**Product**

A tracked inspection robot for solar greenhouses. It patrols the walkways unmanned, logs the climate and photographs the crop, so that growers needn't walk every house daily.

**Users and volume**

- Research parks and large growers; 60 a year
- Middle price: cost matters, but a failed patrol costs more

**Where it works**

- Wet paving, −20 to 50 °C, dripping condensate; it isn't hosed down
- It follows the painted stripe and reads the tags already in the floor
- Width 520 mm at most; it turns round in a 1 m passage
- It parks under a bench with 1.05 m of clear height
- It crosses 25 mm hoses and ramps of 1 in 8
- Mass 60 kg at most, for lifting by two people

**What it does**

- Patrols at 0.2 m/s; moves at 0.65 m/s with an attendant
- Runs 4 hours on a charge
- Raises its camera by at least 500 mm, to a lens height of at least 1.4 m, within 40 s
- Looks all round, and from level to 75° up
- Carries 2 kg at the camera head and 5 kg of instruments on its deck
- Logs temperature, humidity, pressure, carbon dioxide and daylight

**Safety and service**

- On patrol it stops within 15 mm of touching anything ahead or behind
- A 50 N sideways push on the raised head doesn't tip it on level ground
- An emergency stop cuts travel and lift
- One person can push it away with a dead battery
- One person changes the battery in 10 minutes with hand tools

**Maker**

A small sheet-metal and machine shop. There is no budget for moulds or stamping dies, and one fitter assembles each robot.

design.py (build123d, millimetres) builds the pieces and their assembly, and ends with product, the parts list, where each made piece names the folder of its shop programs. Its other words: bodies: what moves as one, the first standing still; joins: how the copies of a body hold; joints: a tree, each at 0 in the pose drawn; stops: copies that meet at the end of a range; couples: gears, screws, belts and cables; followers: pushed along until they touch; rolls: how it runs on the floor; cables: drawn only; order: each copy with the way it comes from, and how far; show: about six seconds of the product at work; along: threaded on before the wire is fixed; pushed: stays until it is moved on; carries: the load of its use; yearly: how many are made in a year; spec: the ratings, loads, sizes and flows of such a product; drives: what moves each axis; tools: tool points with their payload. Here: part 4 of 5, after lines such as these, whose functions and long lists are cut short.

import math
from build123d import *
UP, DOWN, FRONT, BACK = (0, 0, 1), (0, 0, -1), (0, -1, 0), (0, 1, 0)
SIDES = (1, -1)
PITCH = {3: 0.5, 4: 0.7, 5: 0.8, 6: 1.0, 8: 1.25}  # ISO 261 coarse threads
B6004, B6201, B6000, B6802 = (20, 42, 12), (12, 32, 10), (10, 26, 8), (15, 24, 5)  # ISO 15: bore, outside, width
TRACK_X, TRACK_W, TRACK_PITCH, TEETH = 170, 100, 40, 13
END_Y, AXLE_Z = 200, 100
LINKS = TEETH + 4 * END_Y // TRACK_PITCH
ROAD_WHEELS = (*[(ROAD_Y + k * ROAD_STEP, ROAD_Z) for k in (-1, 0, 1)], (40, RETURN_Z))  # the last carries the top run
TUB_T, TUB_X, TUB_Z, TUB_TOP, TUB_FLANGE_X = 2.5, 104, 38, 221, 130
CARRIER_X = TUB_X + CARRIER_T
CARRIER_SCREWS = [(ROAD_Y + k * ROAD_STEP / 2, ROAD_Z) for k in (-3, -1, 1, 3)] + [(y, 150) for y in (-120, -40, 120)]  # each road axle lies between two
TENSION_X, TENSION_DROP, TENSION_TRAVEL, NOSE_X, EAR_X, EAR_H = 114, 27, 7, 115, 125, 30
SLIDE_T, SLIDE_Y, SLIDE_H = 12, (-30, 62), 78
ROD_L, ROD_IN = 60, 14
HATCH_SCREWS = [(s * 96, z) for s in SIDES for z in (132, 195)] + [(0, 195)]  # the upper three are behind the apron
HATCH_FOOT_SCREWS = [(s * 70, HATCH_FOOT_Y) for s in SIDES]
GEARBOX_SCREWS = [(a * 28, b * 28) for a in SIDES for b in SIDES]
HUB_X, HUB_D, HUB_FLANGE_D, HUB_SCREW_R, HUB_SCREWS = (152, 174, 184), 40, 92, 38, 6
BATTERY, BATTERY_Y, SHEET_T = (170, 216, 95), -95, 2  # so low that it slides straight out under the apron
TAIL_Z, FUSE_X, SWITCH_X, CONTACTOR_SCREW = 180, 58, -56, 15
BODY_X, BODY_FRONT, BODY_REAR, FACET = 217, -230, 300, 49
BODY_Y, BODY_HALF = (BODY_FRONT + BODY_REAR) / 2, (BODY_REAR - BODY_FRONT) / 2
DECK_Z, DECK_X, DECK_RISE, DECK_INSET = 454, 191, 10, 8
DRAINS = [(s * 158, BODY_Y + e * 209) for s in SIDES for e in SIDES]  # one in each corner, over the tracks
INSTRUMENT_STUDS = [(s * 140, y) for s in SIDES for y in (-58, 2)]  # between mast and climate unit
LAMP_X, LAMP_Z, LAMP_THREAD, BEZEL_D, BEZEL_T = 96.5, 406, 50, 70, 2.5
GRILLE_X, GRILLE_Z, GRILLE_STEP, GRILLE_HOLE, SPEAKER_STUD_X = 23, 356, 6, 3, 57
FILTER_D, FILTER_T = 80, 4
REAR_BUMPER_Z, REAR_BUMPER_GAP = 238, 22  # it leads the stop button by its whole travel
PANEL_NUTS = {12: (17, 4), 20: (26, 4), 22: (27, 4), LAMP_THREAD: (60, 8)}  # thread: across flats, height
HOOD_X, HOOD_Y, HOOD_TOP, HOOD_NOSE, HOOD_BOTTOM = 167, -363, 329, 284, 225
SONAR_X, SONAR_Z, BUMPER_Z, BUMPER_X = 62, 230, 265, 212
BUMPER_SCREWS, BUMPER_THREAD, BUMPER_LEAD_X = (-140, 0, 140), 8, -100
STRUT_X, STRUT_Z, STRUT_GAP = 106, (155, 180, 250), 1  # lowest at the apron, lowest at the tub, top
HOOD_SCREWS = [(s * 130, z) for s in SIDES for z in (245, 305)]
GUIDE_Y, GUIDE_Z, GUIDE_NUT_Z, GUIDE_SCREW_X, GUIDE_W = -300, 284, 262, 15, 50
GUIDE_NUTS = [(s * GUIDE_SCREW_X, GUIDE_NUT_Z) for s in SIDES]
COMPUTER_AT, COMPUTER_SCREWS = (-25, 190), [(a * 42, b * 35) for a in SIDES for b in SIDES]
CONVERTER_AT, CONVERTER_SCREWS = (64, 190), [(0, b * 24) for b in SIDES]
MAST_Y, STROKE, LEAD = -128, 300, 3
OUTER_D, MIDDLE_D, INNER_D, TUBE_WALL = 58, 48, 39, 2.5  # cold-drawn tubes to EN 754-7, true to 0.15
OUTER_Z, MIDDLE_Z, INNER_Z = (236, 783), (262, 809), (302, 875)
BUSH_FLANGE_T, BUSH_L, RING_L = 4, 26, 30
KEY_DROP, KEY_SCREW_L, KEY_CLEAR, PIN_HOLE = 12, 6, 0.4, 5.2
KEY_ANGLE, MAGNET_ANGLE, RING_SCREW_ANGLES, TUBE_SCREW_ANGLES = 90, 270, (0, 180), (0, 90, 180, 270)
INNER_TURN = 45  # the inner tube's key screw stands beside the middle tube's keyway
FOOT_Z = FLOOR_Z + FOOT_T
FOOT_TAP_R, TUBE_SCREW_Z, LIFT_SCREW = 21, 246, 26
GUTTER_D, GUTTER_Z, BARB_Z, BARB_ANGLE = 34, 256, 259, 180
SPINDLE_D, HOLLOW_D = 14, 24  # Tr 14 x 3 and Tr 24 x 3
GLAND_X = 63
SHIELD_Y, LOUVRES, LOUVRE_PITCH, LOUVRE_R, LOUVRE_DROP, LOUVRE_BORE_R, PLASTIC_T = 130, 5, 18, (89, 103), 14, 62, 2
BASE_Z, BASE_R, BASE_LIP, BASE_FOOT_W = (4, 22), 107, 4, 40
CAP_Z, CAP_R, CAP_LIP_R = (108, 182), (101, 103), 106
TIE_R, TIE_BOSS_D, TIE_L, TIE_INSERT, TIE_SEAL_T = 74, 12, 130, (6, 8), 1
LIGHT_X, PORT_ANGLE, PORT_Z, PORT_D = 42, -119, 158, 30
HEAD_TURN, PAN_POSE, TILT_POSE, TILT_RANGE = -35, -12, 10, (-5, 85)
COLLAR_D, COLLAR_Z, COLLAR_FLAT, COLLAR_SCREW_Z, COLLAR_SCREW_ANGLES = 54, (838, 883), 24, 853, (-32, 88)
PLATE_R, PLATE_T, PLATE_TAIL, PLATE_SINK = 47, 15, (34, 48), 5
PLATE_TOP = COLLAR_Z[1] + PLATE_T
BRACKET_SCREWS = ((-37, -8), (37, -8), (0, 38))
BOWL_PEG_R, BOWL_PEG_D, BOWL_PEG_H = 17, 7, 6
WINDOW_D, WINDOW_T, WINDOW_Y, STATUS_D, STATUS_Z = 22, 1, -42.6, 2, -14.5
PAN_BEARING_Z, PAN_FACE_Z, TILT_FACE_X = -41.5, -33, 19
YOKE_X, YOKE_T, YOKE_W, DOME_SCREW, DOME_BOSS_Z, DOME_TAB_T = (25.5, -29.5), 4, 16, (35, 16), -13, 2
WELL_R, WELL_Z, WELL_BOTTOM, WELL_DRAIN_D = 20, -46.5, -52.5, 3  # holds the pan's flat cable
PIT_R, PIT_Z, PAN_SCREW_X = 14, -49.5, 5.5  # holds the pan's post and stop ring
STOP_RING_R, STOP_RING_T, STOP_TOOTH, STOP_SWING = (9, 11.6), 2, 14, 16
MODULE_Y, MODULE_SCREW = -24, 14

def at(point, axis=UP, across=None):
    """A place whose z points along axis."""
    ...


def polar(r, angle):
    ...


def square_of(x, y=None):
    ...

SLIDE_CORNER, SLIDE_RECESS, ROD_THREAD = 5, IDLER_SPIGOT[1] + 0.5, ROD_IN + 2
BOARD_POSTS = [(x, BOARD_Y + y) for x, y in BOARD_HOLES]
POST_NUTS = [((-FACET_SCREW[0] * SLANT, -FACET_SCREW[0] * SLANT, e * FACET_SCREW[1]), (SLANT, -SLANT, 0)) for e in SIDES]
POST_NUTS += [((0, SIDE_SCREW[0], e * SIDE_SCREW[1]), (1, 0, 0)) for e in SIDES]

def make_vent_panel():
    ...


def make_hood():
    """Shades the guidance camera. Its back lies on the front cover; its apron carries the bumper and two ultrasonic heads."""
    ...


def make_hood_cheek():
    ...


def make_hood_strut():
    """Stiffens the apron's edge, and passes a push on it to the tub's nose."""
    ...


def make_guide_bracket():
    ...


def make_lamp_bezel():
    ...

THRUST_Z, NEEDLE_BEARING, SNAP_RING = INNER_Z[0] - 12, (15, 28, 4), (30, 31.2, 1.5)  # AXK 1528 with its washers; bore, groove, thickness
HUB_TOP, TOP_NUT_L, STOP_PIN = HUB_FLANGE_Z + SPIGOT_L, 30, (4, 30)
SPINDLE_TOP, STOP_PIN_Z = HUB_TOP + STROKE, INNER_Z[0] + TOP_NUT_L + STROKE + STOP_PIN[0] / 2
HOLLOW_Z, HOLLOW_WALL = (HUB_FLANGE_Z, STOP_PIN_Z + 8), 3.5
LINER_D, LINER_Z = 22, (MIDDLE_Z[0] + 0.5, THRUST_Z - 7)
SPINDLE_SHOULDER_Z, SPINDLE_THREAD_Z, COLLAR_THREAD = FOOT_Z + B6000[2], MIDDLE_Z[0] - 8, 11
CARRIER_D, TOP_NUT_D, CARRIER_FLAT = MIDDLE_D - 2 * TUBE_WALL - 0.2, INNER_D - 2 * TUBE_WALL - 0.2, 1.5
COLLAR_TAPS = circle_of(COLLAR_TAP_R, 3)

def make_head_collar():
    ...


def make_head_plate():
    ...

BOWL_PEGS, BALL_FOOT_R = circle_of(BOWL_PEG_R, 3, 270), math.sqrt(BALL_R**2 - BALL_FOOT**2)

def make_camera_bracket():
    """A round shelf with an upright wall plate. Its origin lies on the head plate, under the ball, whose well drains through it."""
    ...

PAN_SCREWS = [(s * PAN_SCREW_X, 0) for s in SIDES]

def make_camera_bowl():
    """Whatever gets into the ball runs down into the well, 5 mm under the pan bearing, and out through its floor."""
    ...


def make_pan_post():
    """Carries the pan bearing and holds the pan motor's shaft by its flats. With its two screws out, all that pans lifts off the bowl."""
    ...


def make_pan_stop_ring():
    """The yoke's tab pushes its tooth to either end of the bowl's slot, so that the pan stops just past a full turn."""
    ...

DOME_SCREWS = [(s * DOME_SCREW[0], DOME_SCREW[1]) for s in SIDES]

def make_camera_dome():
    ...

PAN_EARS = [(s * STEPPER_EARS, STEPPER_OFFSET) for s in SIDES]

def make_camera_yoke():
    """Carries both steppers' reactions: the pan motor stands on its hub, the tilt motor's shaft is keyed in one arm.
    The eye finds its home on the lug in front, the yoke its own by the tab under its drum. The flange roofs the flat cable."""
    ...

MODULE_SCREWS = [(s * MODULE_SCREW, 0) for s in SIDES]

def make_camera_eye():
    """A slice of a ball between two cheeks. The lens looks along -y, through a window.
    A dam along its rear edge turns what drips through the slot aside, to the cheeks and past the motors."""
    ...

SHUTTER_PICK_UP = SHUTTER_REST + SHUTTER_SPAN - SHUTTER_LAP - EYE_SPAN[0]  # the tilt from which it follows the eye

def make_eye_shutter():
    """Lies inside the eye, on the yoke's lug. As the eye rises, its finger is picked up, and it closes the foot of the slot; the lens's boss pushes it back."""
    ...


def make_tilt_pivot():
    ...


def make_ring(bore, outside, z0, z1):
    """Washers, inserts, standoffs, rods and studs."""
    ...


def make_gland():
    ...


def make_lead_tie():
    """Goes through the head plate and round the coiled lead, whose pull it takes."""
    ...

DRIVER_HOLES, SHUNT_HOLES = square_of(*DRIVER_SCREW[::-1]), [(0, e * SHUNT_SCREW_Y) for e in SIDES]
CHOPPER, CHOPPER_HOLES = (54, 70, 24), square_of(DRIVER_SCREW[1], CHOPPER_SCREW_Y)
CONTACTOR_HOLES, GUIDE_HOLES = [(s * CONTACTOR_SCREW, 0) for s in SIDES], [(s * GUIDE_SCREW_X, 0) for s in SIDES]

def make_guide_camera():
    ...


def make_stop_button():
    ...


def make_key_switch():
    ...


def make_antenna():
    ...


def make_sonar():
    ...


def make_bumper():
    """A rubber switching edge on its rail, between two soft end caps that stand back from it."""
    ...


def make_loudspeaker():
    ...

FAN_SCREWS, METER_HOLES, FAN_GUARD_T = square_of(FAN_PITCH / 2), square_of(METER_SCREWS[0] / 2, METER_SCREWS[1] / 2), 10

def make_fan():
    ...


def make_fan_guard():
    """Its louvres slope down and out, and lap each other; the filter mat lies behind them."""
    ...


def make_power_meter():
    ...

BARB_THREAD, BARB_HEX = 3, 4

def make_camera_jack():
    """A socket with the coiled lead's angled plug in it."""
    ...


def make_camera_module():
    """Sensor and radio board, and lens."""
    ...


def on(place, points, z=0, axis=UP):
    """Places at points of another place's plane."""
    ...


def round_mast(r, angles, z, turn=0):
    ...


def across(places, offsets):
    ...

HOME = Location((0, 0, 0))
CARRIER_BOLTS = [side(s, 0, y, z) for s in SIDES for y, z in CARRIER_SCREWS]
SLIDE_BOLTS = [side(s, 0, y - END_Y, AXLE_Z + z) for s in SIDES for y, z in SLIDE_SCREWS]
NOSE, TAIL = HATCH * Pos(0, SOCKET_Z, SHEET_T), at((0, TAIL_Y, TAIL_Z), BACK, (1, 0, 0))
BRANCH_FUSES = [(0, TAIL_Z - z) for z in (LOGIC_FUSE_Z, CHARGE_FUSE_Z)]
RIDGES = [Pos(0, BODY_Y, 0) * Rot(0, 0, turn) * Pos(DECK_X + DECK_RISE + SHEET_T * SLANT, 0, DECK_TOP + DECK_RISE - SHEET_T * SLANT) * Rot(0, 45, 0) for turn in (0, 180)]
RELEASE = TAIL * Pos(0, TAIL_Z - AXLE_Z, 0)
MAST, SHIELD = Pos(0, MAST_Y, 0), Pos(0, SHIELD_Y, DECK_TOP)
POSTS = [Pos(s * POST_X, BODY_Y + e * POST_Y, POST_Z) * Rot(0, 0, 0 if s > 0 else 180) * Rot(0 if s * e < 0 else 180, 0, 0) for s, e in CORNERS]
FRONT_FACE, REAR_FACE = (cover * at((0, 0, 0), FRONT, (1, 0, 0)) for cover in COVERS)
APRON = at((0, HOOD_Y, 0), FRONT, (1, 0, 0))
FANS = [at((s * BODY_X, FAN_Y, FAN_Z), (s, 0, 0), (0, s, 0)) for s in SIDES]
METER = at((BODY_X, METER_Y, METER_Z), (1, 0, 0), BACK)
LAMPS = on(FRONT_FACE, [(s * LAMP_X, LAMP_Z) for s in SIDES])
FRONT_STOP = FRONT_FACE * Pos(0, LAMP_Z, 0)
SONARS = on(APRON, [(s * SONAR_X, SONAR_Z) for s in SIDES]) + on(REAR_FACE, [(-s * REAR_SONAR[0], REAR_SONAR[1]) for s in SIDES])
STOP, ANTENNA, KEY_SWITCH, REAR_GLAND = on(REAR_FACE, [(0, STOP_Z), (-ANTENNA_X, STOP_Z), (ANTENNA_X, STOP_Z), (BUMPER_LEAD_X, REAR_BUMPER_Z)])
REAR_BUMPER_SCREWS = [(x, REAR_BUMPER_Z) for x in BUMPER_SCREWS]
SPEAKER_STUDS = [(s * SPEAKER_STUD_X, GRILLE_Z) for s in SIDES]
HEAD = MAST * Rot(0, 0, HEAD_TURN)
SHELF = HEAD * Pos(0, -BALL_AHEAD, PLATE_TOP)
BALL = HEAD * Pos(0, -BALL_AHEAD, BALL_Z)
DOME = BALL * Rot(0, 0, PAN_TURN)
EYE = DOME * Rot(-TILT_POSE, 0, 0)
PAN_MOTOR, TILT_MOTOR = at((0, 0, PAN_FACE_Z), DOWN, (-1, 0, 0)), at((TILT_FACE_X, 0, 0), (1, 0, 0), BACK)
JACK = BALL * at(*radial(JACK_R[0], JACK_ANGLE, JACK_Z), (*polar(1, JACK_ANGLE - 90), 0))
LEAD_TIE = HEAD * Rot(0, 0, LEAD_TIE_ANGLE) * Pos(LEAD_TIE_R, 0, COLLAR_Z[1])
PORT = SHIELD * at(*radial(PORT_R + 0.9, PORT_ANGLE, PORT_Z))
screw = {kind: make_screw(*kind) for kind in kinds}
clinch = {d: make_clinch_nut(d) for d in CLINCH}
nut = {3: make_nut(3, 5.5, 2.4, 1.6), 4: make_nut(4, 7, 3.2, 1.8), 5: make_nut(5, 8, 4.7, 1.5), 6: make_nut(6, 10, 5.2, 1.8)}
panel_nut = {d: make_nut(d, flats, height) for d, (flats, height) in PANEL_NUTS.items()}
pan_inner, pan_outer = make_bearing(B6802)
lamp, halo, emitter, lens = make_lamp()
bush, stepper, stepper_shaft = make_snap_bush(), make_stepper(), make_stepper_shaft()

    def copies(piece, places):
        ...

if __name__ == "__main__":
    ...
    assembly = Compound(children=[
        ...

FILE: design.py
        Pos(-BODY_X, BODY_Y, 0) * Rot(0, 0, -90) * make_vent_panel(),  # Vent panel-1
        *copies(screw["button", 4, 8], [p * at(Vector(point) + Vector(out) * SHEET_T, out) for p in POSTS for point, out in POST_NUTS[:2]]),  # Cover screw, nylon patch
        *copies(screw["button", 4, 8], [p * at(Vector(point) + Vector(out) * SHEET_T, out) for p in POSTS for point, out in POST_NUTS[2:]]),  # Panel screw, nylon patch
        *copies(make_lamp_bezel(), LAMPS),  # Lamp bezel
        *copies(lamp, across(LAMPS, [BEZEL_T])),  # Lamp
        *copies(halo, across(LAMPS, [BEZEL_T])),  # Lamp halo
        *copies(emitter, across(LAMPS, [BEZEL_T])),  # Lamp emitter
        *copies(lens, across(LAMPS, [BEZEL_T])),  # Lamp lens
        *copies(panel_nut[LAMP_THREAD], [p * at((0, 0, -SHEET_T), DOWN) for p in LAMPS]),  # Lamp nut
        FRONT_FACE * at((0, GRILLE_Z, -SHEET_T), DOWN, (1, 0, 0)) * make_loudspeaker(),  # Loudspeaker-1
        *copies(make_ring(0, 3, 0, 10), on(FRONT_FACE, SPEAKER_STUDS, 0, DOWN)),  # Speaker stud
        *copies(nut[3], on(FRONT_FACE, SPEAKER_STUDS, -SHEET_T - 2, DOWN)),  # Speaker nut
        HOME * make_hood(),  # Hood-1
        *copies(make_hood_cheek(), [Pos(HOOD_X - SHEET_T, 0, 0), Pos(-HOOD_X, 0, 0)]),  # Hood cheek
        *copies(make_hood_strut(), [Pos(STRUT_X, 0, 0), Pos(-STRUT_X - SHEET_T, 0, 0)]),  # Hood strut
        *copies(clinch[4], on(FRONT_FACE, HOOD_SCREWS, SHEET_T)),  # Hood nut
        *copies(screw["button", 4, 8], on(FRONT_FACE, HOOD_SCREWS, -SHEET_T, DOWN)),  # Hood screw, thread lock
        HOME * make_guide_bracket(),  # Guide bracket-1
        *copies(clinch[4], on(FRONT_FACE, GUIDE_NUTS, 2 * SHEET_T)),  # Bracket nut
        *copies(screw["button", 4, 12], on(FRONT_FACE, GUIDE_NUTS, -SHEET_T, DOWN)),  # Bracket screw, thread lock
        at((0, GUIDE_Y, GUIDE_Z - SHEET_T), DOWN, (1, 0, 0)) * make_guide_camera(),  # Guidance camera-1
        *copies(screw["button", 3, 8], on(Pos(0, GUIDE_Y, 0), GUIDE_HOLES, GUIDE_Z)),  # Guide screw, thread lock
        *copies(make_bumper(), [APRON * Pos(0, BUMPER_Z, 0), REAR_FACE * Pos(0, REAR_BUMPER_Z, REAR_BUMPER_GAP)]),  # Bumper
        *copies(make_ring(4.3, 12, 0, REAR_BUMPER_GAP), on(REAR_FACE, REAR_BUMPER_SCREWS)),  # Bumper spacer
        *copies(screw["button", 4, 30], on(REAR_FACE, REAR_BUMPER_SCREWS, -SHEET_T, DOWN)),  # Rear bumper screw, thread lock
        REAR_GLAND * at((0, 0, -SHEET_T), DOWN) * make_gland(),  # Rear gland-1
        *copies(screw["button", 4, 8], on(APRON, [(x, BUMPER_Z) for x in BUMPER_SCREWS], -SHEET_T, DOWN)),  # Bumper screw, thread lock
        *copies(make_sonar(), SONARS),  # Ultrasonic sensor
        *copies(make_stop_button(), [STOP, FRONT_STOP]),  # Stop button
        KEY_SWITCH * make_key_switch(),  # Key switch-1
        ANTENNA * make_antenna(),  # Antenna-1
        *copies(panel_nut[20], [p * at((0, 0, -SHEET_T), DOWN) for p in SONARS] + on(TAIL, [(FUSE_X, 0)], -TUB_T, DOWN) + on(SHIELD, [(0, 0)], BASE_Z[1] - 3, DOWN) + on(SHIELD, [(LIGHT_X, 0)], CAP_Z[1] - 3, DOWN) + on(TAIL, BRANCH_FUSES, -TUB_T, DOWN)),  # Sensor nut
        *copies(panel_nut[22], on(TAIL, [(SWITCH_X, 0)], -TUB_T, DOWN) + [p * at((0, 0, -SHEET_T), DOWN) for p in (STOP, KEY_SWITCH, FRONT_STOP)]),  # Switch nut
        *copies(panel_nut[12], on(MAST, [(GLAND_X, 0)], DECK_Z, DOWN) + on(ANTENNA, [(0, 0)], -SHEET_T, DOWN) + [SHIELD] + on(RELEASE, [(0, 0)], -TUB_T, DOWN) + [REAR_GLAND]),  # Gland nut
        FANS[0] * at((0, 0, -SHEET_T), DOWN, (1, 0, 0)) * make_fan(),  # Fan-1
        *copies(make_fan_guard(), FANS),  # Fan guard
        *copies(make_ring(0, FILTER_D, 0, FILTER_T), FANS),  # Filter mat
        *copies(screw["button", 4, 40], on(FANS[0], FAN_SCREWS, FAN_GUARD_T - 3)),  # Fan screw
        *copies(nut[4], on(FANS[0], FAN_SCREWS, -SHEET_T - 25, DOWN)),  # Fan nut
        *copies(screw["button", 4, 12], on(FANS[1], FAN_SCREWS, FAN_GUARD_T - 3)),  # Vent screw, nylon patch
        *copies(clinch[4], on(FANS[1], FAN_SCREWS, -SHEET_T, DOWN)),  # Vent nut
        METER * make_power_meter(),  # Power meter-1
        *copies(clinch[3], on(METER, METER_HOLES, -SHEET_T, DOWN)),  # Meter nut
        *copies(screw["button", 3, 8], on(METER, METER_HOLES, 3)),  # Meter screw, nylon patch

        HEAD * make_head_collar(),  # Head collar-1
        *copies(screw["set", 5, 6], round_mast(INNER_D / 2 + 6, COLLAR_SCREW_ANGLES, COLLAR_SCREW_Z, HEAD_TURN)),  # Collar screw, thread lock
        HEAD * Pos(0, 0, COLLAR_Z[1]) * make_head_plate(),  # Head plate-1
        LEAD_TIE * make_lead_tie(),  # Lead tie-1
        *copies(screw["cap", 4, 16], on(HEAD, COLLAR_TAPS, PLATE_TOP - PLATE_SINK) + on(HEAD, BRACKET_SCREWS, COLLAR_Z[1] + PLATE_SINK, DOWN)),  # Head screw, thread lock
        SHELF * make_camera_bracket(),  # Camera bracket-1
        *copies(make_ring(4, 5, -6, 0), on(HEAD, BRACKET_SCREWS, PLATE_TOP, DOWN)),  # Bracket insert
        BALL * make_camera_bowl(),  # Camera bowl-1
        JACK * make_camera_jack(),  # Camera jack-1
        *copies(screw["tapping", 2.9, 9.5], on(BALL, BOWL_PEGS, WELL_BOTTOM - BOWL_PEG_H - 2.3, DOWN)),  # Bowl screw
        DOME * make_pan_post(),  # Pan post-1
        *copies(screw["button", 3, 8], on(DOME, PAN_SCREWS, WELL_BOTTOM, DOWN)),  # Pan post screw, nylon patch
        DOME * make_pan_stop_ring(),  # Pan stop ring-1
        BALL * Pos(0, 0, PAN_BEARING_Z) * pan_inner,  # Pan bearing inner ring-1
        BALL * Pos(0, 0, PAN_BEARING_Z) * pan_outer,  # Pan bearing outer ring-1
        DOME * make_camera_yoke(),  # Camera yoke-1
        DOME * make_camera_dome(),  # Camera dome-1
        DOME * PAN_MOTOR * stepper,  # Pan motor-1
        DOME * PAN_MOTOR * stepper_shaft,  # Pan motor shaft-1
        EYE * make_camera_eye(),  # Camera eye-1
        EYE * at((0, WINDOW_Y, 0), FRONT) * make_ring(0, WINDOW_D - 0.2, 0, WINDOW_T),  # Lens window-1
        EYE * at((0, WINDOW_Y + 0.3, STATUS_Z), BACK) * make_ring(0, STATUS_D - 0.1, 0, 1.5),  # Status light-1
        DOME * make_eye_shutter(),  # Eye shutter-1
        EYE * TILT_MOTOR * stepper,  # Tilt motor-1
        DOME * TILT_MOTOR * stepper_shaft,  # Tilt motor shaft-1
        DOME * at((YOKE_X[1] - YOKE_T, 0, 0), (1, 0, 0)) * make_tilt_pivot(),  # Tilt pivot-1
        EYE * make_camera_module(),  # Camera module-1
        *copies(screw["tapping", 2.2, 6.5], on(DOME * PAN_MOTOR, PAN_EARS, -0.8, DOWN) + on(DOME, DOME_SCREWS, DOME_BOSS_Z - DOME_TAB_T, DOWN) + on(EYE * TILT_MOTOR, PAN_EARS, -0.8, DOWN) + [EYE * at((x, MODULE_Y + 1.6, z), BACK) for x, z in MODULE_SCREWS]),  # Camera screw
    ])


# The product


def n(piece, *numbers):
    """Copies by number; a range gives a run of them."""
    return [f"{piece}-{k}" for item in numbers for k in (item if isinstance(item, range) else [item])]


def first(piece, count):
    return n(piece, range(1, count + 1))


def share(piece, k, each):
    """The copies that belong to the k-th of several like groups."""
    return n(piece, range((k - 1) * each + 1, k * each + 1))


def point_of(place, point=(0, 0, 0)):
    return [round(v, 3) for v in (place * Pos(point)).position]


def way_of(place, way=UP):
    return [round(v, 5) for v in (place * Pos(way)).position - place.position]


def put(names, way=None, travel=30, **more):
    step = {"put": [names] if isinstance(names, str) else names, **more}
    return {**step, "from": list(way), "travel": travel} if way else step


def each(names, places, travel=25, way=UP):
    """One step a copy, each along its own axis."""
    return [put(name, way_of(place, way), travel) for name, place in zip(names, places)]


def group(name, steps, way=None, travel=30, **more):
    return [{"group": name, "steps": steps}, put("@" + name, way, travel, **more)]


def made(material, finish, *names):
    return {name: {"folder": name.lower().replace(" ", "_"), "material": material, "finish": finish} for name in names}


def standard(what, *names, **more):
    return {name: {"bought": what, **more} for name in names}


def unit(what, material, finish, grams, *threads, **more):
    return {"bought": what, "material": material, "finish": finish, "grams": grams, **({"threads": list(threads)} if threads else {}), **more}


def male(d, pitch, z0, z1):
    return {"male": True, "d": d, "pitch": pitch, "from": [0, 0, z0], "to": [0, 0, z1]}


def female(d, places, z0, z1, pitch=None):
    return [{"male": False, "d": d, "pitch": pitch or PITCH[d], "from": [x, y, z0], "to": [x, y, z1]} for x, y in places]


def cross_threads(r0, r1, z):
    return [{"male": False, "d": 5, "pitch": PITCH[5], "from": [s * r0, 0, z], "to": [s * r1, 0, z]} for s in SIDES]


def sealed_bearing(name, number, size, inner, outer):
    """Both rings, with their grams."""
    what = f"ball bearing {number}-2RS, {size[0]} x {size[1]} x {size[2]}, sealed on both sides"
    return {f"{name} bearing {which} ring": unit(what, "bearing steel 100Cr6", "steel", grams) for which, grams in (("inner", inner), ("outer", outer))}


def lock_nut(d, grams):
    return unit(f"panel lock nut M{d} x 1.5", "PA6", "black plastic", grams, *female(d, [(0, 0)], 0, PANEL_NUTS[d][1], 1.5))


BLACK, WHITE, BLUE, STAINLESS = "#17191a paint", "#f1f2f0 paint", "#1d5fc2 paint", "stainless steel"
GEARMOTOR = "right-angle BLDC gear motor 24 V 150 W, gearbox 40:1, 75 rpm 14 N m, with 2500 line encoder and 0.5 N m spring brake with hand release and its monitoring switch"
LIFT_MOTOR = "worm gear motor 24 V 35 W, gearbox 31:1, 200 rpm 1 N m, with Hall encoder and suppression capacitors"
STEPPER, LAMP = "geared stepper motor 24BYJ48 12 V 1 W, gearbox 64:1, 0.034 N m", "LED projector lamp 24 V 5 W with halo ring, 63 mm"

PIECES = {
    **made("mild steel S235", BLACK, "Tub", "Nose plate", "Tail plate"),
    **made("mild steel S235", "blackened steel", "Carrier"),
    **made("aluminium 5052-H32", BLACK, "Battery hatch", "Track guard", "Guard rib", "Floor", "Hood", "Hood cheek", "Hood strut", "Guide bracket"),
    **made("aluminium 5052-H32", WHITE, "Front cover", "Rear cover", "Fan panel", "Vent panel"),
    **made("aluminium 5052-H32", BLUE, "Deck"),
    **made("aluminium 5052-H32", "aluminium", "Battery tray", "Battery backstop", "Battery strap", "Electronics tray", "Corner post"),
    **made("aluminium 6061-T6", "black anodised aluminium", "Slide plate", "Bearing housing", "Sprocket hub"),
    **made("aluminium 6061-T6", "aluminium", "Mast foot", "Foot plate", "Pan post"),
    **made("aluminium 6061-T6", "#1d5fc2 anodised aluminium", "Drain head"),
    **made("aluminium 6061-T6", WHITE, "Deck ring", "Lamp bezel", "Head collar"),
    **made("aluminium 6063-T6", WHITE, "Outer tube"),
    **made("aluminium 6063-T6", "aluminium", "Drain tube"),
    **made("aluminium 6063-T6", "#e4e6e6 anodised aluminium", "Middle tube", "Inner tube"),
    **made("stainless steel 303", STAINLESS, "Road axle", "Idler axle", "Drive shaft", "End washer", "Seal sleeve"),
    **made("stainless steel 304", STAINLESS, "Road spacer", "Idler spacer"),
    **made("aluminium 6061-T6", "black anodised aluminium", "Road sleeve", "Idler sleeve"),
    **made("acetal (POM)", "black plastic", "Road wheel", "Idler", "Sprocket", "Outer bush", "Middle bush", "Middle guide ring", "Inner guide ring"),
    **made("acetal (POM)", "#f1f2f0 plastic", "Head plate"),
    **made("ASA", "#eef0f4 plastic", "Louvre", "Shield base", "Shield cap"),
    **made("PA12", WHITE, "Camera bracket", "Camera bowl", "Camera dome"),
    **made("PA12", "#0c0d10 paint", "Camera eye", "Eye shutter"),
    **made("PA12", "grey plastic", "Camera yoke", "Pan stop ring"),
    **made("brass C360", "brass", "Tilt pivot"),
    **made("foam", "black foam", "Battery pad"),
    **made("rubber EPDM", "black rubber", "Outer wiper", "Middle wiper"),
    **made("FR4", "green", "Controller board"),
    **made("foam", "black foam", "Hatch gasket"),
    **made("stainless steel 303", STAINLESS, "Spindle collar"),
    **made("stainless steel 304", STAINLESS, "Lift spindle", "Hollow spindle"),
    **made("aluminium 6061-T6", "aluminium", "Carrier nut"),
    **made("phosphor bronze", "bronze", "Nut liner", "Top nut", "Spindle hub"),

    **standard("CLINCH M3", "Meter nut"),
    **standard("CLINCH M4", "Floor nut", "Post nut", "Hood nut", "Bracket nut", "Vent nut", "Hatch nut"),
    **standard("CLINCH M5", "Flange nut", "Belly nut"),
    **standard("CLINCH M6", "Wall nut", "Mast nut"),
    **standard("STUD M3x10", "Speaker stud", finish=WHITE),
    **standard("STUD M4x12", "Deck stud", finish=BLUE),
    **standard("STUD M4x12", "Rib stud", "Reader stud", finish=BLACK),
    **standard("STUD M4x12", "Instrument stud", finish=STAINLESS),
    **standard("STUD M5x15", "Strap stud"),
    **standard("STANDOFF M3x10", "Board standoff"),
    **standard("STANDOFF M4x6", "Hatch standoff"),
    **standard("ISO2338 4x30", "Stop pin", finish=STAINLESS),
    **standard("ISO4762 M4x12", "Lift motor screw, thread lock", "Spindle screw, thread lock"),
    **standard("ISO4762 M4x16", "Head screw, thread lock", finish=STAINLESS),
    **standard("ISO4762 M6x12", "Carrier screw, thread lock", finish=STAINLESS),
    **standard("ISO4762 M6x25", "Slide screw, thread lock", "Gearbox screw, thread lock", "Sprocket screw, thread lock", finish=STAINLESS),
    **standard("ISO4762 M8x16", "Road axle screw, thread lock", "End screw, thread lock", finish=STAINLESS),
    **standard("ISO7380 M3x10", "Socket screw", finish=STAINLESS),
    **standard("ISO7380 M3x8", "Board screw, thread lock", "Guide screw, thread lock", "Meter screw, nylon patch", "Pan post screw, nylon patch", finish=STAINLESS),
    **standard("ISO7380 M4x8", "Driver screw, thread lock", "Contactor screw, thread lock", "Shunt screw, thread lock", "Chopper screw, thread lock", "Hatch screw, nylon patch", "Post screw, thread lock", "Tray screw, thread lock", "Case screw, thread lock", "Deck ring screw, thread lock", "Cover screw, nylon patch", "Panel screw, nylon patch", "Hood screw, thread lock", "Bumper screw, thread lock", finish=STAINLESS),
    **standard("ISO7380 M4x12", "Vent screw, nylon patch", "Bracket screw, thread lock", finish=STAINLESS),
    **standard("ISO7380 M4x30", "Rear bumper screw, thread lock", finish=STAINLESS),
    **standard("ISO7380 M4x40", "Fan screw", finish=STAINLESS),
    **standard("ISO7380 M5x10", "Strap screw, nylon patch", "Floor screw, thread lock", "Tube screw, thread lock", finish=STAINLESS),
    **standard("ISO7380 M6x14", "Mast screw, thread lock", finish=STAINLESS),
    **standard("ISO7380 M6x20", "Guard screw, thread lock", finish=STAINLESS),
    **standard("ISO10642 M4x16", "Foot screw, thread lock"),
    **standard("ISO10642 M8x25", "Idler axle screw, thread lock", finish=STAINLESS),
    **standard("ISO4026 M5x6", "Collar screw, thread lock", finish=STAINLESS),
    **standard("ISO4026 M5x8", "Inner ring screw", finish=STAINLESS),
    **standard("ISO4026 M5x10", "Middle ring screw", finish=STAINLESS),
    **standard("TAPPING 2.2x6.5", "Camera screw"),
    **standard("TAPPING 2.9x9.5", "Bowl screw"),
    **standard("ISO10511 M3", "Socket nut", "Speaker nut"),
    **standard("ISO10511 M4", "Deck nut", "Rib nut", "Reader nut", "Fan nut"),
    **standard("ISO7040 M5", "Strap nut", "Tie nut"),
    **standard("ISO7040 M6", "Tension nut", finish="blackened steel"),
    **standard("ISO7089 M5", "Strap washer", finish=STAINLESS),
    **standard("ISO7089 M6", "Slide washer", "Sprocket washer", finish=STAINLESS),
    **standard("ISO7089 M8", "Road axle washer", finish=STAINLESS),
    **standard(f"ROD M6x{ROD_L}", "Tension rod, thread lock", finish=STAINLESS),
    **standard(f"ROD M5x{TIE_L}", "Tie rod", finish=STAINLESS),
    **standard("INSERT M5x8", "Cap insert"),
    **standard("INSERT M4x6", "Bracket insert"),
    **standard("BEARING 6004", "Drive bearing inner ring", "Drive bearing outer ring"),
    **sealed_bearing("Idler", 6004, B6004, 24, 45),
    **sealed_bearing("Road", 6201, B6201, 12, 25),
    **standard("BEARING 6000", "Lift bearing inner ring", "Lift bearing outer ring"),
    **standard("BEARING 6802", "Pan bearing inner ring", "Pan bearing outer ring"),
    **standard("ORING 58x2", "Mast seal"),
    **standard("MAGNET 6x2", "Home magnet"),
    **standard("GLAND M12", "Deck gland", "Rear gland", finish="#d9dbd8 plastic"),

    "Key screw, thread lock": unit("dog point set screw ISO 4028 M5 x 6", "stainless steel 304", STAINLESS, 0.6, male(5, PITCH[5], 0, 1.5 - KEY_SCREW_L)),
    "Deck gasket": unit("self-adhesive EPDM sponge strip 8 x 14, mitred, its ends skived", "foam", "black foam", 7),
    "Ridge seal": unit("self-adhesive EPDM sponge strip 6 x 6", "foam", "black foam", 2),
    "Lead tie": unit("cable tie 2.5 mm", "PA6", "white plastic", 0.3, flexible=True),  # its head isn't drawn
    "Tie washer": unit("self-centring bonded sealing washer M5", "stainless steel 304", STAINLESS, 0.4),  # its rubber lip isn't drawn
    **{name: unit("large washer ISO 7093 M6", "stainless steel 304", STAINLESS, 3) for name in ("Tension washer", "Guard washer")},
    "Bumper spacer": unit(f"plain spacer 4.3 x 12 x {REAR_BUMPER_GAP}", "aluminium 6061-T6", "black anodised aluminium", 6),
    "Housing circlip": unit("circlip DIN 472 42 x 1.75", "spring steel", "blackened steel", 5, flexible=True),
    "Spindle circlip": unit("circlip DIN 471 10 x 1", "spring steel", "blackened steel", 0.4, flexible=True),
    "Carrier snap ring": unit("flat snap ring SB 30 for a 30 mm bore, without lugs", "spring steel", "blackened steel", 2, flexible=True),
    "Thrust bearing": unit("axial needle bearing AXK 1528 with two washers AS 1528", "bearing steel 100Cr6", "steel", 11),
    "Spindle key": unit("parallel key DIN 6885 A 4 x 4 x 14", "steel C45", "steel", 1.6),
    "Shaft seal": unit("lip seal DIN 3760 25 x 42 x 7", "rubber NBR", "black rubber", 9),
    "Motor key": unit("parallel key DIN 6885 A 5 x 5 x 32", "steel C45", "steel", 6),
    "Hub key": unit("parallel key DIN 6885 A 6 x 6 x 25", "steel C45", "steel", 7),
    "Cable bush": unit("snap bushing for a 22 mm hole", "PA6", "black plastic", 1.5),
    "Gland nut": lock_nut(12, 1), "Sensor nut": lock_nut(20, 2), "Switch nut": lock_nut(22, 2), "Lamp nut": lock_nut(LAMP_THREAD, 10),
    "Track": unit(f"corded rubber track {TRACK_W} x {TRACK_PITCH} x {LINKS}", "rubber NR", "#1b1c1c rubber", 2500),
    "Track gearmotor": unit(GEARMOTOR, "aluminium A380", "#3a3d42 paint", 2350, *female(6, GEARBOX_SCREWS, 0, -14)),
    "Track gearmotor output": unit(GEARMOTOR, "steel C45", "steel", 250),
    "Release switch": unit(GEARMOTOR, "PBT-GF30 V0", "black plastic", 8),
    "Lift motor": unit(LIFT_MOTOR, "zinc", "zinc steel", 430, *female(4, square_of(LIFT_SCREW), 0, -9)),
    "Lift motor output": unit(LIFT_MOTOR, "steel C45", "steel", 45),
    "Drain barb": unit("hose barb M5 for a 4 mm bore, with sealing ring", "acetal (POM)", "white plastic", 0.6, male(5, PITCH[5], 0, -BARB_THREAD)),
    "Drain hose": unit("silicone hose 4 x 6", "silicone", "#dfe3e2 rubber", 3),
    "Home switch": unit("reed home switch with band clip for a 58 mm tube", "PA6", "black plastic", 15),
    "Battery": unit("LiFePO4 battery 24 V 20 Ah with protection board, thermistor, internal 40 A fuse, handle and shrouded XT90 socket", "ABS", "#24508c plastic", 4800),
    "Battery plug": unit("XT90-S anti-spark plug 45 A with its sheath", "PA6", "#e0b010 plastic", 15),
    "Brake chopper": unit("brake chopper for 24 V drives, clamps at 31 V, 15 A peak, with its 2 ohm resistor built in", "aluminium 6063-T6", "black anodised aluminium", 120, *female(4, CHOPPER_HOLES, 0, 9)),
    "Motor driver": unit("BLDC motor driver 24 V 15 A 30 A peak, RS-485, encoder input, 24 V inputs for both limits and a wired speed limit", "aluminium 6063-T6", "black anodised aluminium", 220, *female(4, DRIVER_HOLES, 0, 9)),
    "Contactor": unit("DC contactor 24 V 50 A, coil 3 W", "PBT-GF30 V0", "black plastic", 180, *female(4, CONTACTOR_HOLES, 0, 9)),
    "Shunt": unit("current shunt 50 A 75 mV on its insulating base", "PBT-GF30 V0", "black plastic", 60, *female(4, SHUNT_HOLES, 0, 9)),
    "Brake release": unit("twist-lock T-handle with two pull wires, M12", "PA6", "#e0b010 plastic", 60, male(12, 1.5, 0, -14)),
    "Main switch": unit("rotary main switch 32 V 40 A, 22 mm mounting", "PA6", "#b3221c plastic", 60, male(22, 1.5, 0, -16)),
    "Fuse holder": unit("panel fuse holder with 30 A fuse", "PBT-GF30 V0", "black plastic", 25, male(20, 1.5, 0, -14)),
    "Branch fuse holder": unit("panel fuse holder with 10 A fuse", "PBT-GF30 V0", "black plastic", 25, male(20, 1.5, 0, -14)),
    "Charging socket": unit("sealed GX20 charging socket 10 A with diamond flange, gasket, terminal boot and cap", "zinc", "chrome", 40),
    "Tag reader": unit("RFID floor tag reader 24 V 1 W, RS-485, for flush mounting in metal, with a sealing flange", "ABS", "black plastic", 110),
    "Computer": unit("fanless industrial computer 12 V 12 W with 4G and Wi-Fi router and gyroscope", "aluminium 6063-T6", "#55595e paint", 520, *female(4, COMPUTER_SCREWS, 0, 9)),
    "Converter": unit("DC-DC converter 24 V to 12 V 3 A, short-circuit proof, with two output sockets", "aluminium A380", "aluminium", 110, *female(4, CONVERTER_SCREWS, 0, 9)),
    "Guidance camera": unit("USB line-following camera 5 V 1.5 W with ring light", "aluminium 6061-T6", "black anodised aluminium", 70, *female(3, GUIDE_HOLES, 0, 9)),

    "Bumper": unit("safety edge switch 24 V 1 A, normally closed, 424 mm, on its rail with rubber end caps", "rubber EPDM", "#232628 rubber", 190, *female(4, [(x, 0) for x in BUMPER_SCREWS], 0, BUMPER_THREAD)),
    "Ultrasonic sensor": unit("sealed ultrasonic sensor 40 kHz 5 V, RS-485, M20", "ABS", "#2c3032 plastic", 18, male(20, 1.5, 0, -24)),
    "Stop button": unit("emergency stop button 24 V 3 A, normally closed, 22 mm mounting, 40 mm head", "PA6", "#d21f1a plastic", 50, male(22, 1.5, 0, -14)),
    "Key switch": unit("sealed key switch 24 V 3 A, normally open, 22 mm mounting, its key trapped when on", "PA6", "black plastic", 45, male(22, 1.5, 0, -14)),
    "Antenna": unit("4G and Wi-Fi puck antenna, M12 stud", "ASA", "black plastic", 40, male(12, 1.5, 0, -14)),
    "Lamp": unit(LAMP, "aluminium A380", "#101112 paint", 110, male(LAMP_THREAD, 1.5, 0, -14)),
    "Lamp halo": unit(LAMP, "PC", "#e8eaea plastic", 3),
    "Lamp emitter": unit(LAMP, "FR4", "#d8c81e plastic", 4),
    "Lamp lens": unit(LAMP, "glass", "clear", 20),
    "Loudspeaker": unit("twin loudspeaker box 8 ohm 5 W", "ABS", "black plastic", 70),
    "Fan": unit("fan 80 x 25, 24 V 2 W", "PBT-GF30 V0", "black plastic", 80),
    "Fan guard": unit("louvred filter guard for an 80 mm fan", "PP", "#26292b plastic", 25),
    "Filter mat": unit("fan filter mat 80 mm, open-cell foam 45 ppi", "foam", "black foam", 1),
    "Power meter": unit("battery power meter with 5 inch display, 24 V 2 W, shunt input, RS-485", "ABS", "#1a2030 plastic", 170),
    "Climate probe": unit("temperature, humidity, pressure and CO2 sensor probe 24 V 1 W, RS-485", "PC", "white plastic", 110, male(20, 1.5, 0, -12)),
    "Light sensor": unit("daylight sensor 5 V with diffuser dome", "PC", "#f4f6f6 plastic", 20, male(20, 1.5, 0, -16)),
    "Vent plug": unit("membrane vent plug, 30 mm", "PA6", "#35465a plastic", 4),
    **{f"{axis} motor": unit(STEPPER, "steel DC01", "zinc steel", 28) for axis in ("Pan", "Tilt")},
    **{f"{axis} motor shaft": unit(STEPPER, "brass C360", "brass", 2) for axis in ("Pan", "Tilt")},
    "Camera module": unit("lacquered Wi-Fi network camera module 12 V 3 W with lens, two stepper outputs and a flat cable socket", "FR4", "#101418 plastic", 20),
    "Camera jack": unit("DC socket 3.5 x 1.35, 2 A, with its angled plug", "PBT-GF30 V0", "white plastic", 3),  # drawn as one; only the socket is glued, and the plug pulls out
    "Lens window": unit("coated glass window 21.8 x 1", "glass", "clear", 1),
    "Status light": unit("light pipe 2 mm", "PC", "#d8201c plastic", 0.01),
}

PIECES["Slide plate"]["threads"] = [{"male": False, "d": 6, "pitch": PITCH[6], "from": [s * TENSION_DROP, SLIDE_Y[0], TENSION_X - CARRIER_X], "to": [s * TENSION_DROP, SLIDE_Y[0] + ROD_THREAD, TENSION_X - CARRIER_X]} for s in SIDES]
PIECES["Lift spindle"]["threads"] = [male(SPINDLE_D, LEAD, SPINDLE_THREAD_Z, SPINDLE_TOP), *female(4, [(0, 0)], SPINDLE_TOP, SPINDLE_TOP - COLLAR_THREAD)]
PIECES["Nut liner"]["threads"] = female(SPINDLE_D, [(0, 0)], *LINER_Z, LEAD)
PIECES["Hollow spindle"]["threads"] = [male(HOLLOW_D, LEAD, INNER_Z[0] - LEAD, HOLLOW_Z[1])]
PIECES["Top nut"]["threads"] = female(HOLLOW_D, [(0, 0)], INNER_Z[0], INNER_Z[0] + TOP_NUT_L, LEAD) + cross_threads(TOP_NUT_D / 2, HOLLOW_D / 2, INNER_Z[0] + RING_L / 2)
PIECES["Carrier nut"]["threads"] = cross_threads(CARRIER_D / 2, LINER_D / 2, MIDDLE_Z[0] + RING_L / 2)

HANDS = ((1, "left", 1), (2, "right", -1))
BODIES = {"chassis": ["Tub-1"]}
JOINTS, COUPLES = [], []


def hinge(name, on_body, place, axis=UP, **more):
    return {"name": name, "type": "hinge", "on": on_body, "moves": name, "at": point_of(place), "axis": way_of(place, axis), **more}


for k, hand, s in HANDS:
    sprocket, idler = f"{hand} sprocket", f"{hand} idler"
    BODIES[sprocket] = [f"{piece}-{k}" for piece in ("Sprocket", "Sprocket hub", "Drive shaft", "Track gearmotor output", "Motor key", "Hub key", "Seal sleeve", "End washer", "End screw, thread lock")]
    BODIES[sprocket] += share("Drive bearing inner ring", k, 2) + share("Sprocket screw, thread lock", k, HUB_SCREWS) + share("Sprocket washer", k, HUB_SCREWS)
    BODIES[idler] = n("Idler", k) + share("Idler bearing outer ring", k, 2)
    JOINTS += [hinge(sprocket, "chassis", Pos(s * TRACK_X, END_Y, AXLE_Z), (1, 0, 0)), hinge(idler, "chassis", Pos(s * TRACK_X, -END_Y, AXLE_Z), (1, 0, 0))]
    COUPLES.append({"follows": idler, "drive": sprocket, "between": [f"Idler-{k}", f"Sprocket-{k}"], "belt": f"Track-{k}"})
    for j, (y, z) in enumerate(ROAD_WHEELS, 1):
        wheel, number = f"{hand} road wheel {j}", (k - 1) * len(ROAD_WHEELS) + j
        BODIES[wheel] = n("Road wheel", number) + share("Road bearing outer ring", number, 2)
        JOINTS.append(hinge(wheel, "chassis", Pos(s * TRACK_X, y, z), (1, 0, 0)))
        COUPLES.append({"follows": wheel, "drive": sprocket, "between": [f"Road wheel-{number}", f"Sprocket-{k}"], "belt": f"Track-{k}"})

BODIES |= {
    "lift spindle": ["Lift spindle-1", "Lift motor output-1", "Lift bearing inner ring-1", "Spindle circlip-1", "Spindle collar-1", "Spindle screw, thread lock-1"],
    "middle stage": [
        "Middle tube-1", "Carrier nut-1", "Nut liner-1", "Thrust bearing-1", "Carrier snap ring-1", "Middle guide ring-1", "Middle bush-1", "Middle wiper-1",
        "Key screw, thread lock-2", "Home magnet-1", *first("Middle ring screw", 2),
    ],
    "hollow spindle": ["Hollow spindle-1", "Spindle hub-1", "Spindle key-1", "Stop pin-1"],
    "top stage": [
        "Inner tube-1", "Top nut-1", "Inner guide ring-1", "Head collar-1", "Head plate-1", "Camera bracket-1", "Camera bowl-1", "Pan motor shaft-1", "Pan bearing inner ring-1",
        "Lead tie-1", "Camera jack-1", "Pan post-1", *first("Pan post screw, nylon patch", 2),
        *first("Inner ring screw", 2), *first("Collar screw, thread lock", 2), *first("Head screw, thread lock", 6), *first("Bracket insert", 3), *first("Bowl screw", 3),
    ],
    "pan": ["Camera yoke-1", "Camera dome-1", "Pan motor-1", "Pan bearing outer ring-1", "Tilt motor shaft-1", "Tilt pivot-1", *first("Camera screw", 4)],
    "pan stop": ["Pan stop ring-1"],
    "tilt": ["Camera eye-1", "Tilt motor-1", "Camera module-1", "Lens window-1", "Status light-1", *n("Camera screw", range(5, 9))],
    "shutter": ["Eye shutter-1"],
}
JOINTS += [
    {"name": "lift", "type": "slide", "on": "chassis", "moves": "middle stage", "at": [0, MAST_Y, OUTER_Z[1]], "axis": list(UP), "range": [0, STROKE]},
    {"name": "upper lift", "type": "slide", "on": "middle stage", "moves": "top stage", "at": [0, MAST_Y, MIDDLE_Z[1]], "axis": list(UP), "range": [0, STROKE]},
    hinge("lift spindle", "chassis", MAST * Pos(0, 0, FOOT_Z)),
    hinge("hollow spindle", "middle stage", MAST * Pos(0, 0, THRUST_Z + 2)),
    hinge("pan", "top stage", BALL * Pos(0, 0, PAN_BEARING_Z), range=[-180, 180]),
    hinge("tilt", "pan", DOME, (-1, 0, 0), range=[angle - TILT_POSE for angle in TILT_RANGE]),
    hinge("pan stop", "top stage", BALL * Pos(0, 0, PIT_Z), range=[-STOP_SWING, STOP_SWING]),
    hinge("shutter", "pan", DOME, (-1, 0, 0), range=[0, TILT_RANGE[1] - SHUTTER_PICK_UP], holds_by="load"),  # the eye lifts it, and it falls back on its stop
]
COUPLES += [
    {"follows": "lift spindle", "drive": "lift", "ratio": -360 / LEAD, "between": ["Lift spindle-1", "Nut liner-1"]},
    {"follows": "hollow spindle", "drive": "lift spindle", "ratio": 1, "between": ["Spindle key-1", "Lift spindle-1"]},
    {"follows": "upper lift", "drive": "hollow spindle", "ratio": -LEAD / 360, "between": ["Top nut-1", "Hollow spindle-1"]},
]


def joined(names, others, how):
    others = [others] * len(names) if isinstance(others, str) else others
    return [[a, b, how] for a, b in zip(names, others)]


def repeated(piece, count, times):
    return [name for name in first(piece, count) for _ in range(times)]


JOINS = [
    *joined(["Nose plate-1", "Tail plate-1"], "Tub-1", "weld"),  # MIG
    *joined(first("Hood cheek", 2) + first("Hood strut", 2), "Hood-1", "weld"),  # TIG
    *joined(first("Wall nut", len(CARRIER_BOLTS + SLIDE_BOLTS)) + first("Flange nut", 8) + first("Reader stud", 2) + ["Strap stud-1", "Belly nut-1"], "Tub-1", "press"),
    *joined(first("Hatch nut", len(HATCH_FOOT_SCREWS)), "Tub-1", "press"),
    *joined(first("Hatch standoff", len(HATCH_SCREWS)), "Nose plate-1", "press"),
    ["Hatch gasket-1", "Nose plate-1", "glue"],  # self-adhesive
    ["Battery plug-1", "Battery-1", "press"],  # its sprung contacts hold it
    *joined(first("Rib stud", 8), repeated("Track guard", 2, 4), "press"),
    *joined(first("Floor nut", 12) + first("Mast nut", 4), "Floor-1", "press"),
    *joined(first("Post nut", 16), repeated("Corner post", 4, 4), "press"),
    *joined(first("Board standoff", len(BOARD_POSTS)), "Electronics tray-1", "press"),
    *joined(first("Deck stud", 8) + first("Instrument stud", len(INSTRUMENT_STUDS)), "Deck-1", "press"),
    *joined(first("Speaker stud", 2), "Front cover-1", "press"),
    *joined(first("Cable bush", 4), ["Electronics tray-1"] * 2 + ["Front cover-1"] * 2, "press"),  # they snap in, by barbs that aren't drawn
    *joined(first("Hood nut", 4), "Hood-1", "press"),
    *joined(first("Bracket nut", 2), "Guide bracket-1", "press"),
    *joined(first("Meter nut", 4), "Fan panel-1", "press"),
    *joined(first("Vent nut", 4), "Vent panel-1", "press"),
    *joined(first("Road bearing outer ring", 16), repeated("Road wheel", 8, 2), "press"),
    *joined(first("Idler bearing outer ring", 4), repeated("Idler", 2, 2), "press"),
    *joined(first("Drive bearing inner ring", 4), repeated("Drive shaft", 2, 2), "press"),
    *joined(first("Shaft seal", 2), first("Bearing housing", 2), "press"),
    *joined(first("Cap insert", 3), "Shield cap-1", "press"),  # melted in
    *joined(first("Bracket insert", 3), "Camera bracket-1", "press"),  # melted in
    *joined(first("Battery pad", 2), "Battery tray-1", "glue"),  # self-adhesive
    *joined(first("Key screw, thread lock", 2) + first("Middle ring screw", 2) + first("Inner ring screw", 2), ["Outer tube-1", "Middle tube-1"] + ["Carrier nut-1"] * 2 + ["Top nut-1"] * 2, "glue"),  # they are pins that clamp nothing, kept by thread lock
    ["Lift bearing inner ring-1", "Lift spindle-1", "press"],
    ["Nut liner-1", "Carrier nut-1", "press"],
    *joined(["Spindle hub-1", "Stop pin-1"], "Hollow spindle-1", "press"),
    ["Spindle key-1", "Spindle hub-1", "glue"],  # retaining compound
    *joined(first("Deck gasket", 2), ["Front cover-1", "Rear cover-1"], "glue"),  # self-adhesive
    *joined(first("Ridge seal", 2), "Deck-1", "glue"),  # self-adhesive
    *joined(first("Drain head", len(DRAINS)) + ["Deck ring-1"], "Deck-1", "glue"),  # bedded in sealant, which closes their holes
    *joined(first("Drain tube", len(DRAINS)), first("Drain head", len(DRAINS)), "glue"),  # retaining compound
    ["Outer tube-1", "Mast foot-1", "glue"],  # sealant, which makes the gutter tight
    ["Drain hose-1", "Drain barb-1", "press"],
    *[join for piece in ("Lamp halo", "Lamp emitter", "Lamp lens") for join in joined(first(piece, 2), first("Lamp", 2), "glue")],  # potted by the lamp's maker
    ["Home switch-1", "Outer tube-1", "clamp"],
    ["Vent plug-1", "Shield cap-1", "glue"],
    ["Pan bearing inner ring-1", "Pan post-1", "press"],
    ["Pan bearing outer ring-1", "Camera yoke-1", "glue"],
    ["Tilt pivot-1", "Camera yoke-1", "glue"],
    ["Camera jack-1", "Camera bowl-1", "glue"],
    *joined(["Lens window-1", "Status light-1"], "Camera eye-1", "glue"),  # clear silicone, which seals them
    ["Lead tie-1", "Head plate-1", "tie"],
]


# Order of assembly


def bearing(name, k):
    return [f"{name} bearing inner ring-{k}", f"{name} bearing outer ring-{k}"]


def wheel_steps(kind, wheel, k, out, back):
    steps = [put(f"{wheel}-{k}"), put(bearing(kind, 2 * k - 1), back, 15), put(f"{kind} spacer-{k}", out, 25), put(bearing(kind, 2 * k), out, 15)]
    return group(f"{wheel.lower()} {k}", steps, out, 80)


def track_unit_steps(k, s):
    out, back, roads = (s, 0, 0), (-s, 0, 0), range(4 * k - 3, 4 * k + 1)
    slide = [put(f"Slide plate-{k}"), put(f"Idler axle-{k}", out, 10), put(f"Idler axle screw, thread lock-{k}", back)]
    cartridge = [
        put(f"Drive shaft-{k}"), put(bearing("Drive", 2 * k - 1), back, 80), put(bearing("Drive", 2 * k), out, 60), put(f"Bearing housing-{k}", back, 110),
        put(f"Housing circlip-{k}", out, 50), put(f"Seal sleeve-{k}", out, 50), put(f"Shaft seal-{k}", out, 50), put([f"Motor key-{k}", f"Hub key-{k}"], BACK, 10),
    ]
    sprocket = [put(f"Sprocket hub-{k}"), put(f"Sprocket-{k}", back, 55), put(share("Sprocket washer", k, HUB_SCREWS), back, 20), put(share("Sprocket screw, thread lock", k, HUB_SCREWS), back, 45)]
    carrier = [put(f"Carrier-{k}"), put(n("Road axle", roads), out, 10), put(n("Road axle washer", roads), back, 10), put(n("Road axle screw, thread lock", roads), back, 20)]
    wheels = [
        *group(f"sprocket {k}", sprocket, out, 40), put(f"End washer-{k}", out, 20), put(f"End screw, thread lock-{k}", out),
        *[step for j in roads for step in wheel_steps("Road", "Road wheel", j, out, back)], *wheel_steps("Idler", "Idler", k, out, back),
    ]
    # The slide goes on with its two rear screws loose. Pushed back, it lets the track over the wheels; the nut then tensions it,
    # and a key through the idler's holes sets the front screws and tightens all four.
    slide_screws = lambda *numbers: [put(n(piece, *[4 * (k - 1) + j for j in numbers]), out, travel) for piece, travel in (("Slide washer", 10), ("Slide screw, thread lock", 30))]
    guard = [put(f"Track guard-{k}"), put(share("Rib stud", k, 4), out, 15), put(f"Guard rib-{k}", back, 15), put(share("Rib nut", k, 4), back, 15)]
    return [
        *group(f"carrier {k}", carrier, out), put(share("Carrier screw, thread lock", k, len(CARRIER_SCREWS)), out, 20),
        *group(f"idler slide {k}", slide, out), *slide_screws(3, 4), put(f"Tension rod, thread lock-{k}", FRONT, 45),
        put([f"Track gearmotor-{k}", f"Track gearmotor output-{k}", f"Release switch-{k}"], path=[[-s * 10, 0, 0], [0, 0, 170]]),
        *group(f"drive cartridge {k}", cartridge, out, 70), put(share("Gearbox screw, thread lock", k, 4), out),
        *wheels, put(f"Track-{k}", in_place="wound"), put(f"Tension washer-{k}", FRONT), put(f"Tension nut-{k}", FRONT), *slide_screws(1, 2),
        put([f"Idler sleeve-{k}", *n("Road sleeve", roads)], out, 45),
        *group(f"guard {k}", guard, out), put(share("Guard washer", k, 5), out, 10), put(share("Guard screw, thread lock", k, 5), out, 25),
    ]


def mast_steps():
    """The drive is screwed to the floor first; then the tubes go over it, from the inside out."""
    radially = lambda piece, angles, turn=0: [put(f"{piece}-{k}", (*polar(1, turn + a), 0), 15) for k, a in enumerate(angles, 1)]
    wiped = lambda tube, travel: group(f"{tube.lower()} bush", [put(f"{tube} bush-1"), put(f"{tube} wiper-1", UP, 10)], UP, travel)
    hollow = [put("Spindle hub-1"), put("Spindle key-1", BACK, 8), put("Hollow spindle-1", UP, 25)]
    drive = [
        put("Lift spindle-1"), *group("carrier nut", [put("Carrier nut-1"), put("Nut liner-1", DOWN, 25)], UP, 360), put("Thrust bearing-1", UP, 335),
        *group("hollow spindle", hollow, UP, 330), put("Carrier snap ring-1", UP, 350), put("Spindle collar-1", UP, 35), put("Spindle screw, thread lock-1", UP, 45),
        put("Top nut-1", UP, 345), put("Stop pin-1", (1, 0, 0), 30),
        put("Mast foot-1", DOWN, 70), put(bearing("Lift", 1), DOWN, 45), put("Spindle circlip-1", DOWN, 35), put("Foot plate-1", DOWN, 35), put(first("Foot screw, thread lock", 4), DOWN, 20),
    ]
    return [
        *group("lift drive", drive, UP, 40), put(first("Mast screw, thread lock", 4), UP, 20),
        put(["Lift motor-1", "Lift motor output-1"], DOWN, 30), put(first("Lift motor screw, thread lock", 4), UP, 15),
        put("Inner tube-1", UP, 360), put("Inner guide ring-1", UP, 590), *radially("Inner ring screw", RING_SCREW_ANGLES, INNER_TURN),
        put("Middle tube-1", UP, 630), put("Middle guide ring-1", UP, 630), *radially("Middle ring screw", RING_SCREW_ANGLES), put("Home magnet-1", FRONT, 10),
        put("Outer tube-1", UP, 650), *radially("Tube screw, thread lock", TUBE_SCREW_ANGLES), *radially("Drain barb", [BARB_ANGLE]),
        *wiped("Outer", 130), *wiped("Middle", 100), *radially("Key screw, thread lock", (KEY_ANGLE, KEY_ANGLE + INNER_TURN)), put("Home switch-1", UP, 620), put("Drain hose-1", in_place="threaded"),
    ]


def floor_steps():
    tray = [
        put("Electronics tray-1"), put(first("Board standoff", len(BOARD_POSTS)), DOWN, 15), put(n("Cable bush", 1, 2), UP, 10),
        put(["Computer-1", "Converter-1"], UP, 10), put(first("Case screw, thread lock", 6), DOWN, 12), put("Controller board-1", UP, 10), put(first("Board screw, thread lock", len(BOARD_POSTS)), UP, 12),
    ]
    posts = [
        step for k, place in enumerate(POSTS, 1)
        for step in group(f"post {k}", [put(f"Corner post-{k}"), *[put(name, way_of(place, -Vector(out)), 5) for name, (_, out) in zip(share("Post nut", k, 4), POST_NUTS)]], UP, 10)
    ]
    return [
        put("Floor-1"), put(first("Floor nut", 12) + first("Mast nut", 4), DOWN, 10),
        *mast_steps(),
        *posts, put(first("Post screw, thread lock", 8), UP, 12), *group("electronics", tray, UP, 15), put(first("Tray screw, thread lock", 4), UP, 12),
    ]


def deck_steps():
    shield = [
        put("Shield cap-1"), put(first("Cap insert", 3), DOWN, 15), put("Light sensor-1", UP, 20), put("Sensor nut-7", DOWN, 15), put("Vent plug-1", way_of(PORT), 12),
        put(first("Tie rod", 3), DOWN, 15), *[put(f"Louvre-{k}", DOWN, 140) for k in range(LOUVRES, 0, -1)],
        *group("probe", [put("Shield base-1"), put("Climate probe-1", UP, 15), put("Sensor nut-6", DOWN, 15)], DOWN, 130),
    ]
    return [
        put("Deck-1"), put(first("Deck stud", 8), UP, 15), put(first("Instrument stud", len(INSTRUMENT_STUDS)), DOWN, 15), *each(first("Ridge seal", 2), RIDGES, 10, (1, 0, 0)),
        *group("deck ring", [put("Deck ring-1"), put("Mast seal-1", UP, 10)], UP, 10), put(first("Deck ring screw, thread lock", 3), DOWN, 12),
        put("Deck gland-1", UP, 12), put(["Gland nut-1", "Deck gland-2"], DOWN, 12), put("Gland nut-3", UP, 12),
        *group("climate unit", shield, UP, 20), put(first("Tie washer", 3), DOWN, 15), put(first("Tie nut", 3), DOWN, 15),
    ]


def front_steps():
    guide = [put("Guide bracket-1"), put(first("Bracket nut", 2), FRONT, 10), put("Guidance camera-1", DOWN, 10), put(first("Guide screw, thread lock", 2), UP, 12)]
    hood = [
        put("Hood-1"), put("Hood cheek-1", (1, 0, 0), 10), put("Hood cheek-2", (-1, 0, 0), 10), put(first("Hood strut", 2), DOWN, 100), put(first("Hood nut", 4), FRONT, 5),
        put("Bumper-1", FRONT, 10), put(first("Bumper screw, thread lock", 3), BACK, 12), put(n("Ultrasonic sensor", 1, 2), FRONT), put(n("Sensor nut", 1, 2), BACK),
    ]
    return [
        put("Front cover-1"), put("Deck gasket-1", DOWN, 15), put(first("Speaker stud", 2), FRONT, 12), put("Loudspeaker-1", BACK, 10), put(first("Speaker nut", 2), BACK, 10), put(first("Lamp bezel", 2), FRONT, 10),
        *[put([f"{piece}-{k}" for piece in ("Lamp", "Lamp halo", "Lamp emitter", "Lamp lens")], FRONT, 50) for k in (1, 2)], put(first("Lamp nut", 2), BACK, 45),
        put("Stop button-2", FRONT, 50), put("Switch nut-4", BACK, 45),
        *group("hood", hood, FRONT, 10), put(first("Hood screw, thread lock", 4), BACK, 12), put(n("Cable bush", 3, 4), BACK, 10),
        *group("guidance", guide, path=[[0, -10, 0], [0, 0, -140]]), put(first("Bracket screw, thread lock", 2), BACK, 15),
    ]


def head_steps():
    eye = [
        put("Camera eye-1"), put(["Lens window-1", "Status light-1"], way_of(EYE, FRONT), 5), put("Camera module-1", way_of(EYE, BACK), 70), put(n("Camera screw", 7, 8), way_of(EYE, BACK), 10),
        put(["Tilt motor-1", "Tilt motor shaft-1"], path=[way_of(EYE, (-11, 0, 0)), way_of(EYE, (0, 60, 0))]), put(n("Camera screw", 5, 6), way_of(EYE, (-1, 0, 0)), 8),
        put("Eye shutter-1", way_of(DOME, BACK), 85),
    ]
    dome = [
        put("Camera yoke-1"), *group("pan post", [put("Pan post-1"), put(bearing("Pan", 1), UP, 10)], DOWN, 15), put(["Pan motor-1", "Pan motor shaft-1"], UP, 55), put(n("Camera screw", 1, 2), UP, 10),
        *group("eye", eye, path=[way_of(DOME, (-3.9, 0, 0)), [0, 0, 70]]), put("Tilt pivot-1", way_of(DOME, (-1, 0, 0)), 15),
        put("Camera dome-1", UP, 70), put(n("Camera screw", 3, 4), DOWN, 10),
    ]
    camera = [
        put("Camera bracket-1"), put(first("Bracket insert", 3), DOWN, 10), put("Camera bowl-1", UP, 45), put(first("Bowl screw", 3), DOWN, 20),
        put("Camera jack-1", way_of(JACK), 9), put("Pan stop ring-1", UP, 35), *group("dome", dome, UP, 35), put(first("Pan post screw, nylon patch", 2), DOWN, 20),
    ]
    return [
        put("Head collar-1"), put("Head plate-1", UP, 10), put(n("Head screw, thread lock", 1, 2, 3), UP, 20), put("Lead tie-1", in_place="threaded"),
        *group("camera", camera, UP, 10), put(n("Head screw, thread lock", 4, 5, 6), DOWN, 20),
    ]


ORDER = [
    put("Tub-1"), put("Nose plate-1", FRONT), put("Tail plate-1", BACK),
    *[put(share("Wall nut", k, len(CARRIER_SCREWS)) + n("Wall nut", *[len(CARRIER_BOLTS) + 4 * k - j for j in range(4)]), (-s, 0, 0), 10) for k, _, s in HANDS],
    put(first("Flange nut", 8) + first("Reader stud", 2) + ["Strap stud-1", "Belly nut-1"], DOWN, 18),
    put(first("Hatch nut", len(HATCH_FOOT_SCREWS)), UP, 10), put(first("Hatch standoff", len(HATCH_SCREWS)), BACK, 10), put("Hatch gasket-1", FRONT, 10),
    put("Brake release-1", BACK, 35), put("Gland nut-4", FRONT, 35), put("Tag reader-1", UP, 190), put(first("Reader nut", 2), UP, 12),
    put("Battery tray-1", UP, 190), put(n("Battery pad", 1, 2), UP, 190), put("Battery backstop-1", UP, 190), put("Strap nut-1", UP, 15),
    *[step for k, _, s in HANDS for step in track_unit_steps(k, s)],
    put("Main switch-1", BACK, 45), put("Switch nut-1", FRONT, 45), put(["Fuse holder-1", *first("Branch fuse holder", 2)], BACK, 45), put(n("Sensor nut", 5, 8, 9), FRONT, 45),
    put("Contactor-1", UP, 70), put(first("Contactor screw, thread lock", 2), BACK, 12),
    put("Battery-1", FRONT, 280), put("Battery strap-1", path=[[0, 0, 8], [0, -80, 0]]), put("Strap washer-1", UP, 10), put("Strap screw, nylon patch-1", UP, 15), put("Battery plug-1", FRONT, 15),
    put("Brake chopper-1", UP, 70), put(first("Chopper screw, thread lock", 2), (1, 0, 0), 12),
    put("Shunt-1", UP, 30), put(first("Shunt screw, thread lock", 2), (-1, 0, 0), 12),
    put(first("Motor driver", 2), UP, 70), *[put(share("Driver screw, thread lock", k, 2), (s, 0, 0), 12) for k, _, s in HANDS],
    *group("hatch", [put("Battery hatch-1"), put("Charging socket-1", FRONT, 20), put(first("Socket screw", 2), FRONT, 12), put(first("Socket nut", 2), BACK, 10)], FRONT),
    put(first("Hatch screw, nylon patch", len(HATCH_SCREWS)), FRONT, 12), put(n("Hatch screw, nylon patch", len(HATCH_SCREWS) + 1, len(HATCH_SCREWS) + 2), DOWN, 12),
    *group("floor", floor_steps(), UP, 50), put(first("Floor screw, thread lock", 8), UP, 15),
    *group("deck", deck_steps(), UP, 450), put(first("Deck nut", 8), DOWN, 12),
    *[step for k in range(1, len(DRAINS) + 1) for step in group(f"drain {k}", [put(f"Drain head-{k}"), put(f"Drain tube-{k}", DOWN, 15)], UP, 250)],
    *group("front", front_steps(), path=[[0, 0, 7], [0, -80, 0]]),
    *group("rear", [
        put("Rear cover-1"), put("Deck gasket-2", DOWN, 15), put(["Stop button-1", "Key switch-1", "Antenna-1", *n("Ultrasonic sensor", 3, 4), *first("Bumper spacer", 3)], BACK, 50),
        put([*n("Switch nut", 2, 3), "Gland nut-2", "Rear gland-1", *n("Sensor nut", 3, 4)], FRONT, 45), put("Gland nut-5", BACK, 10),
        put("Bumper-2", BACK, 10), put(first("Rear bumper screw, thread lock", 3), FRONT, 35),
    ], path=[[0, 0, 7], [0, 80, 0]]),
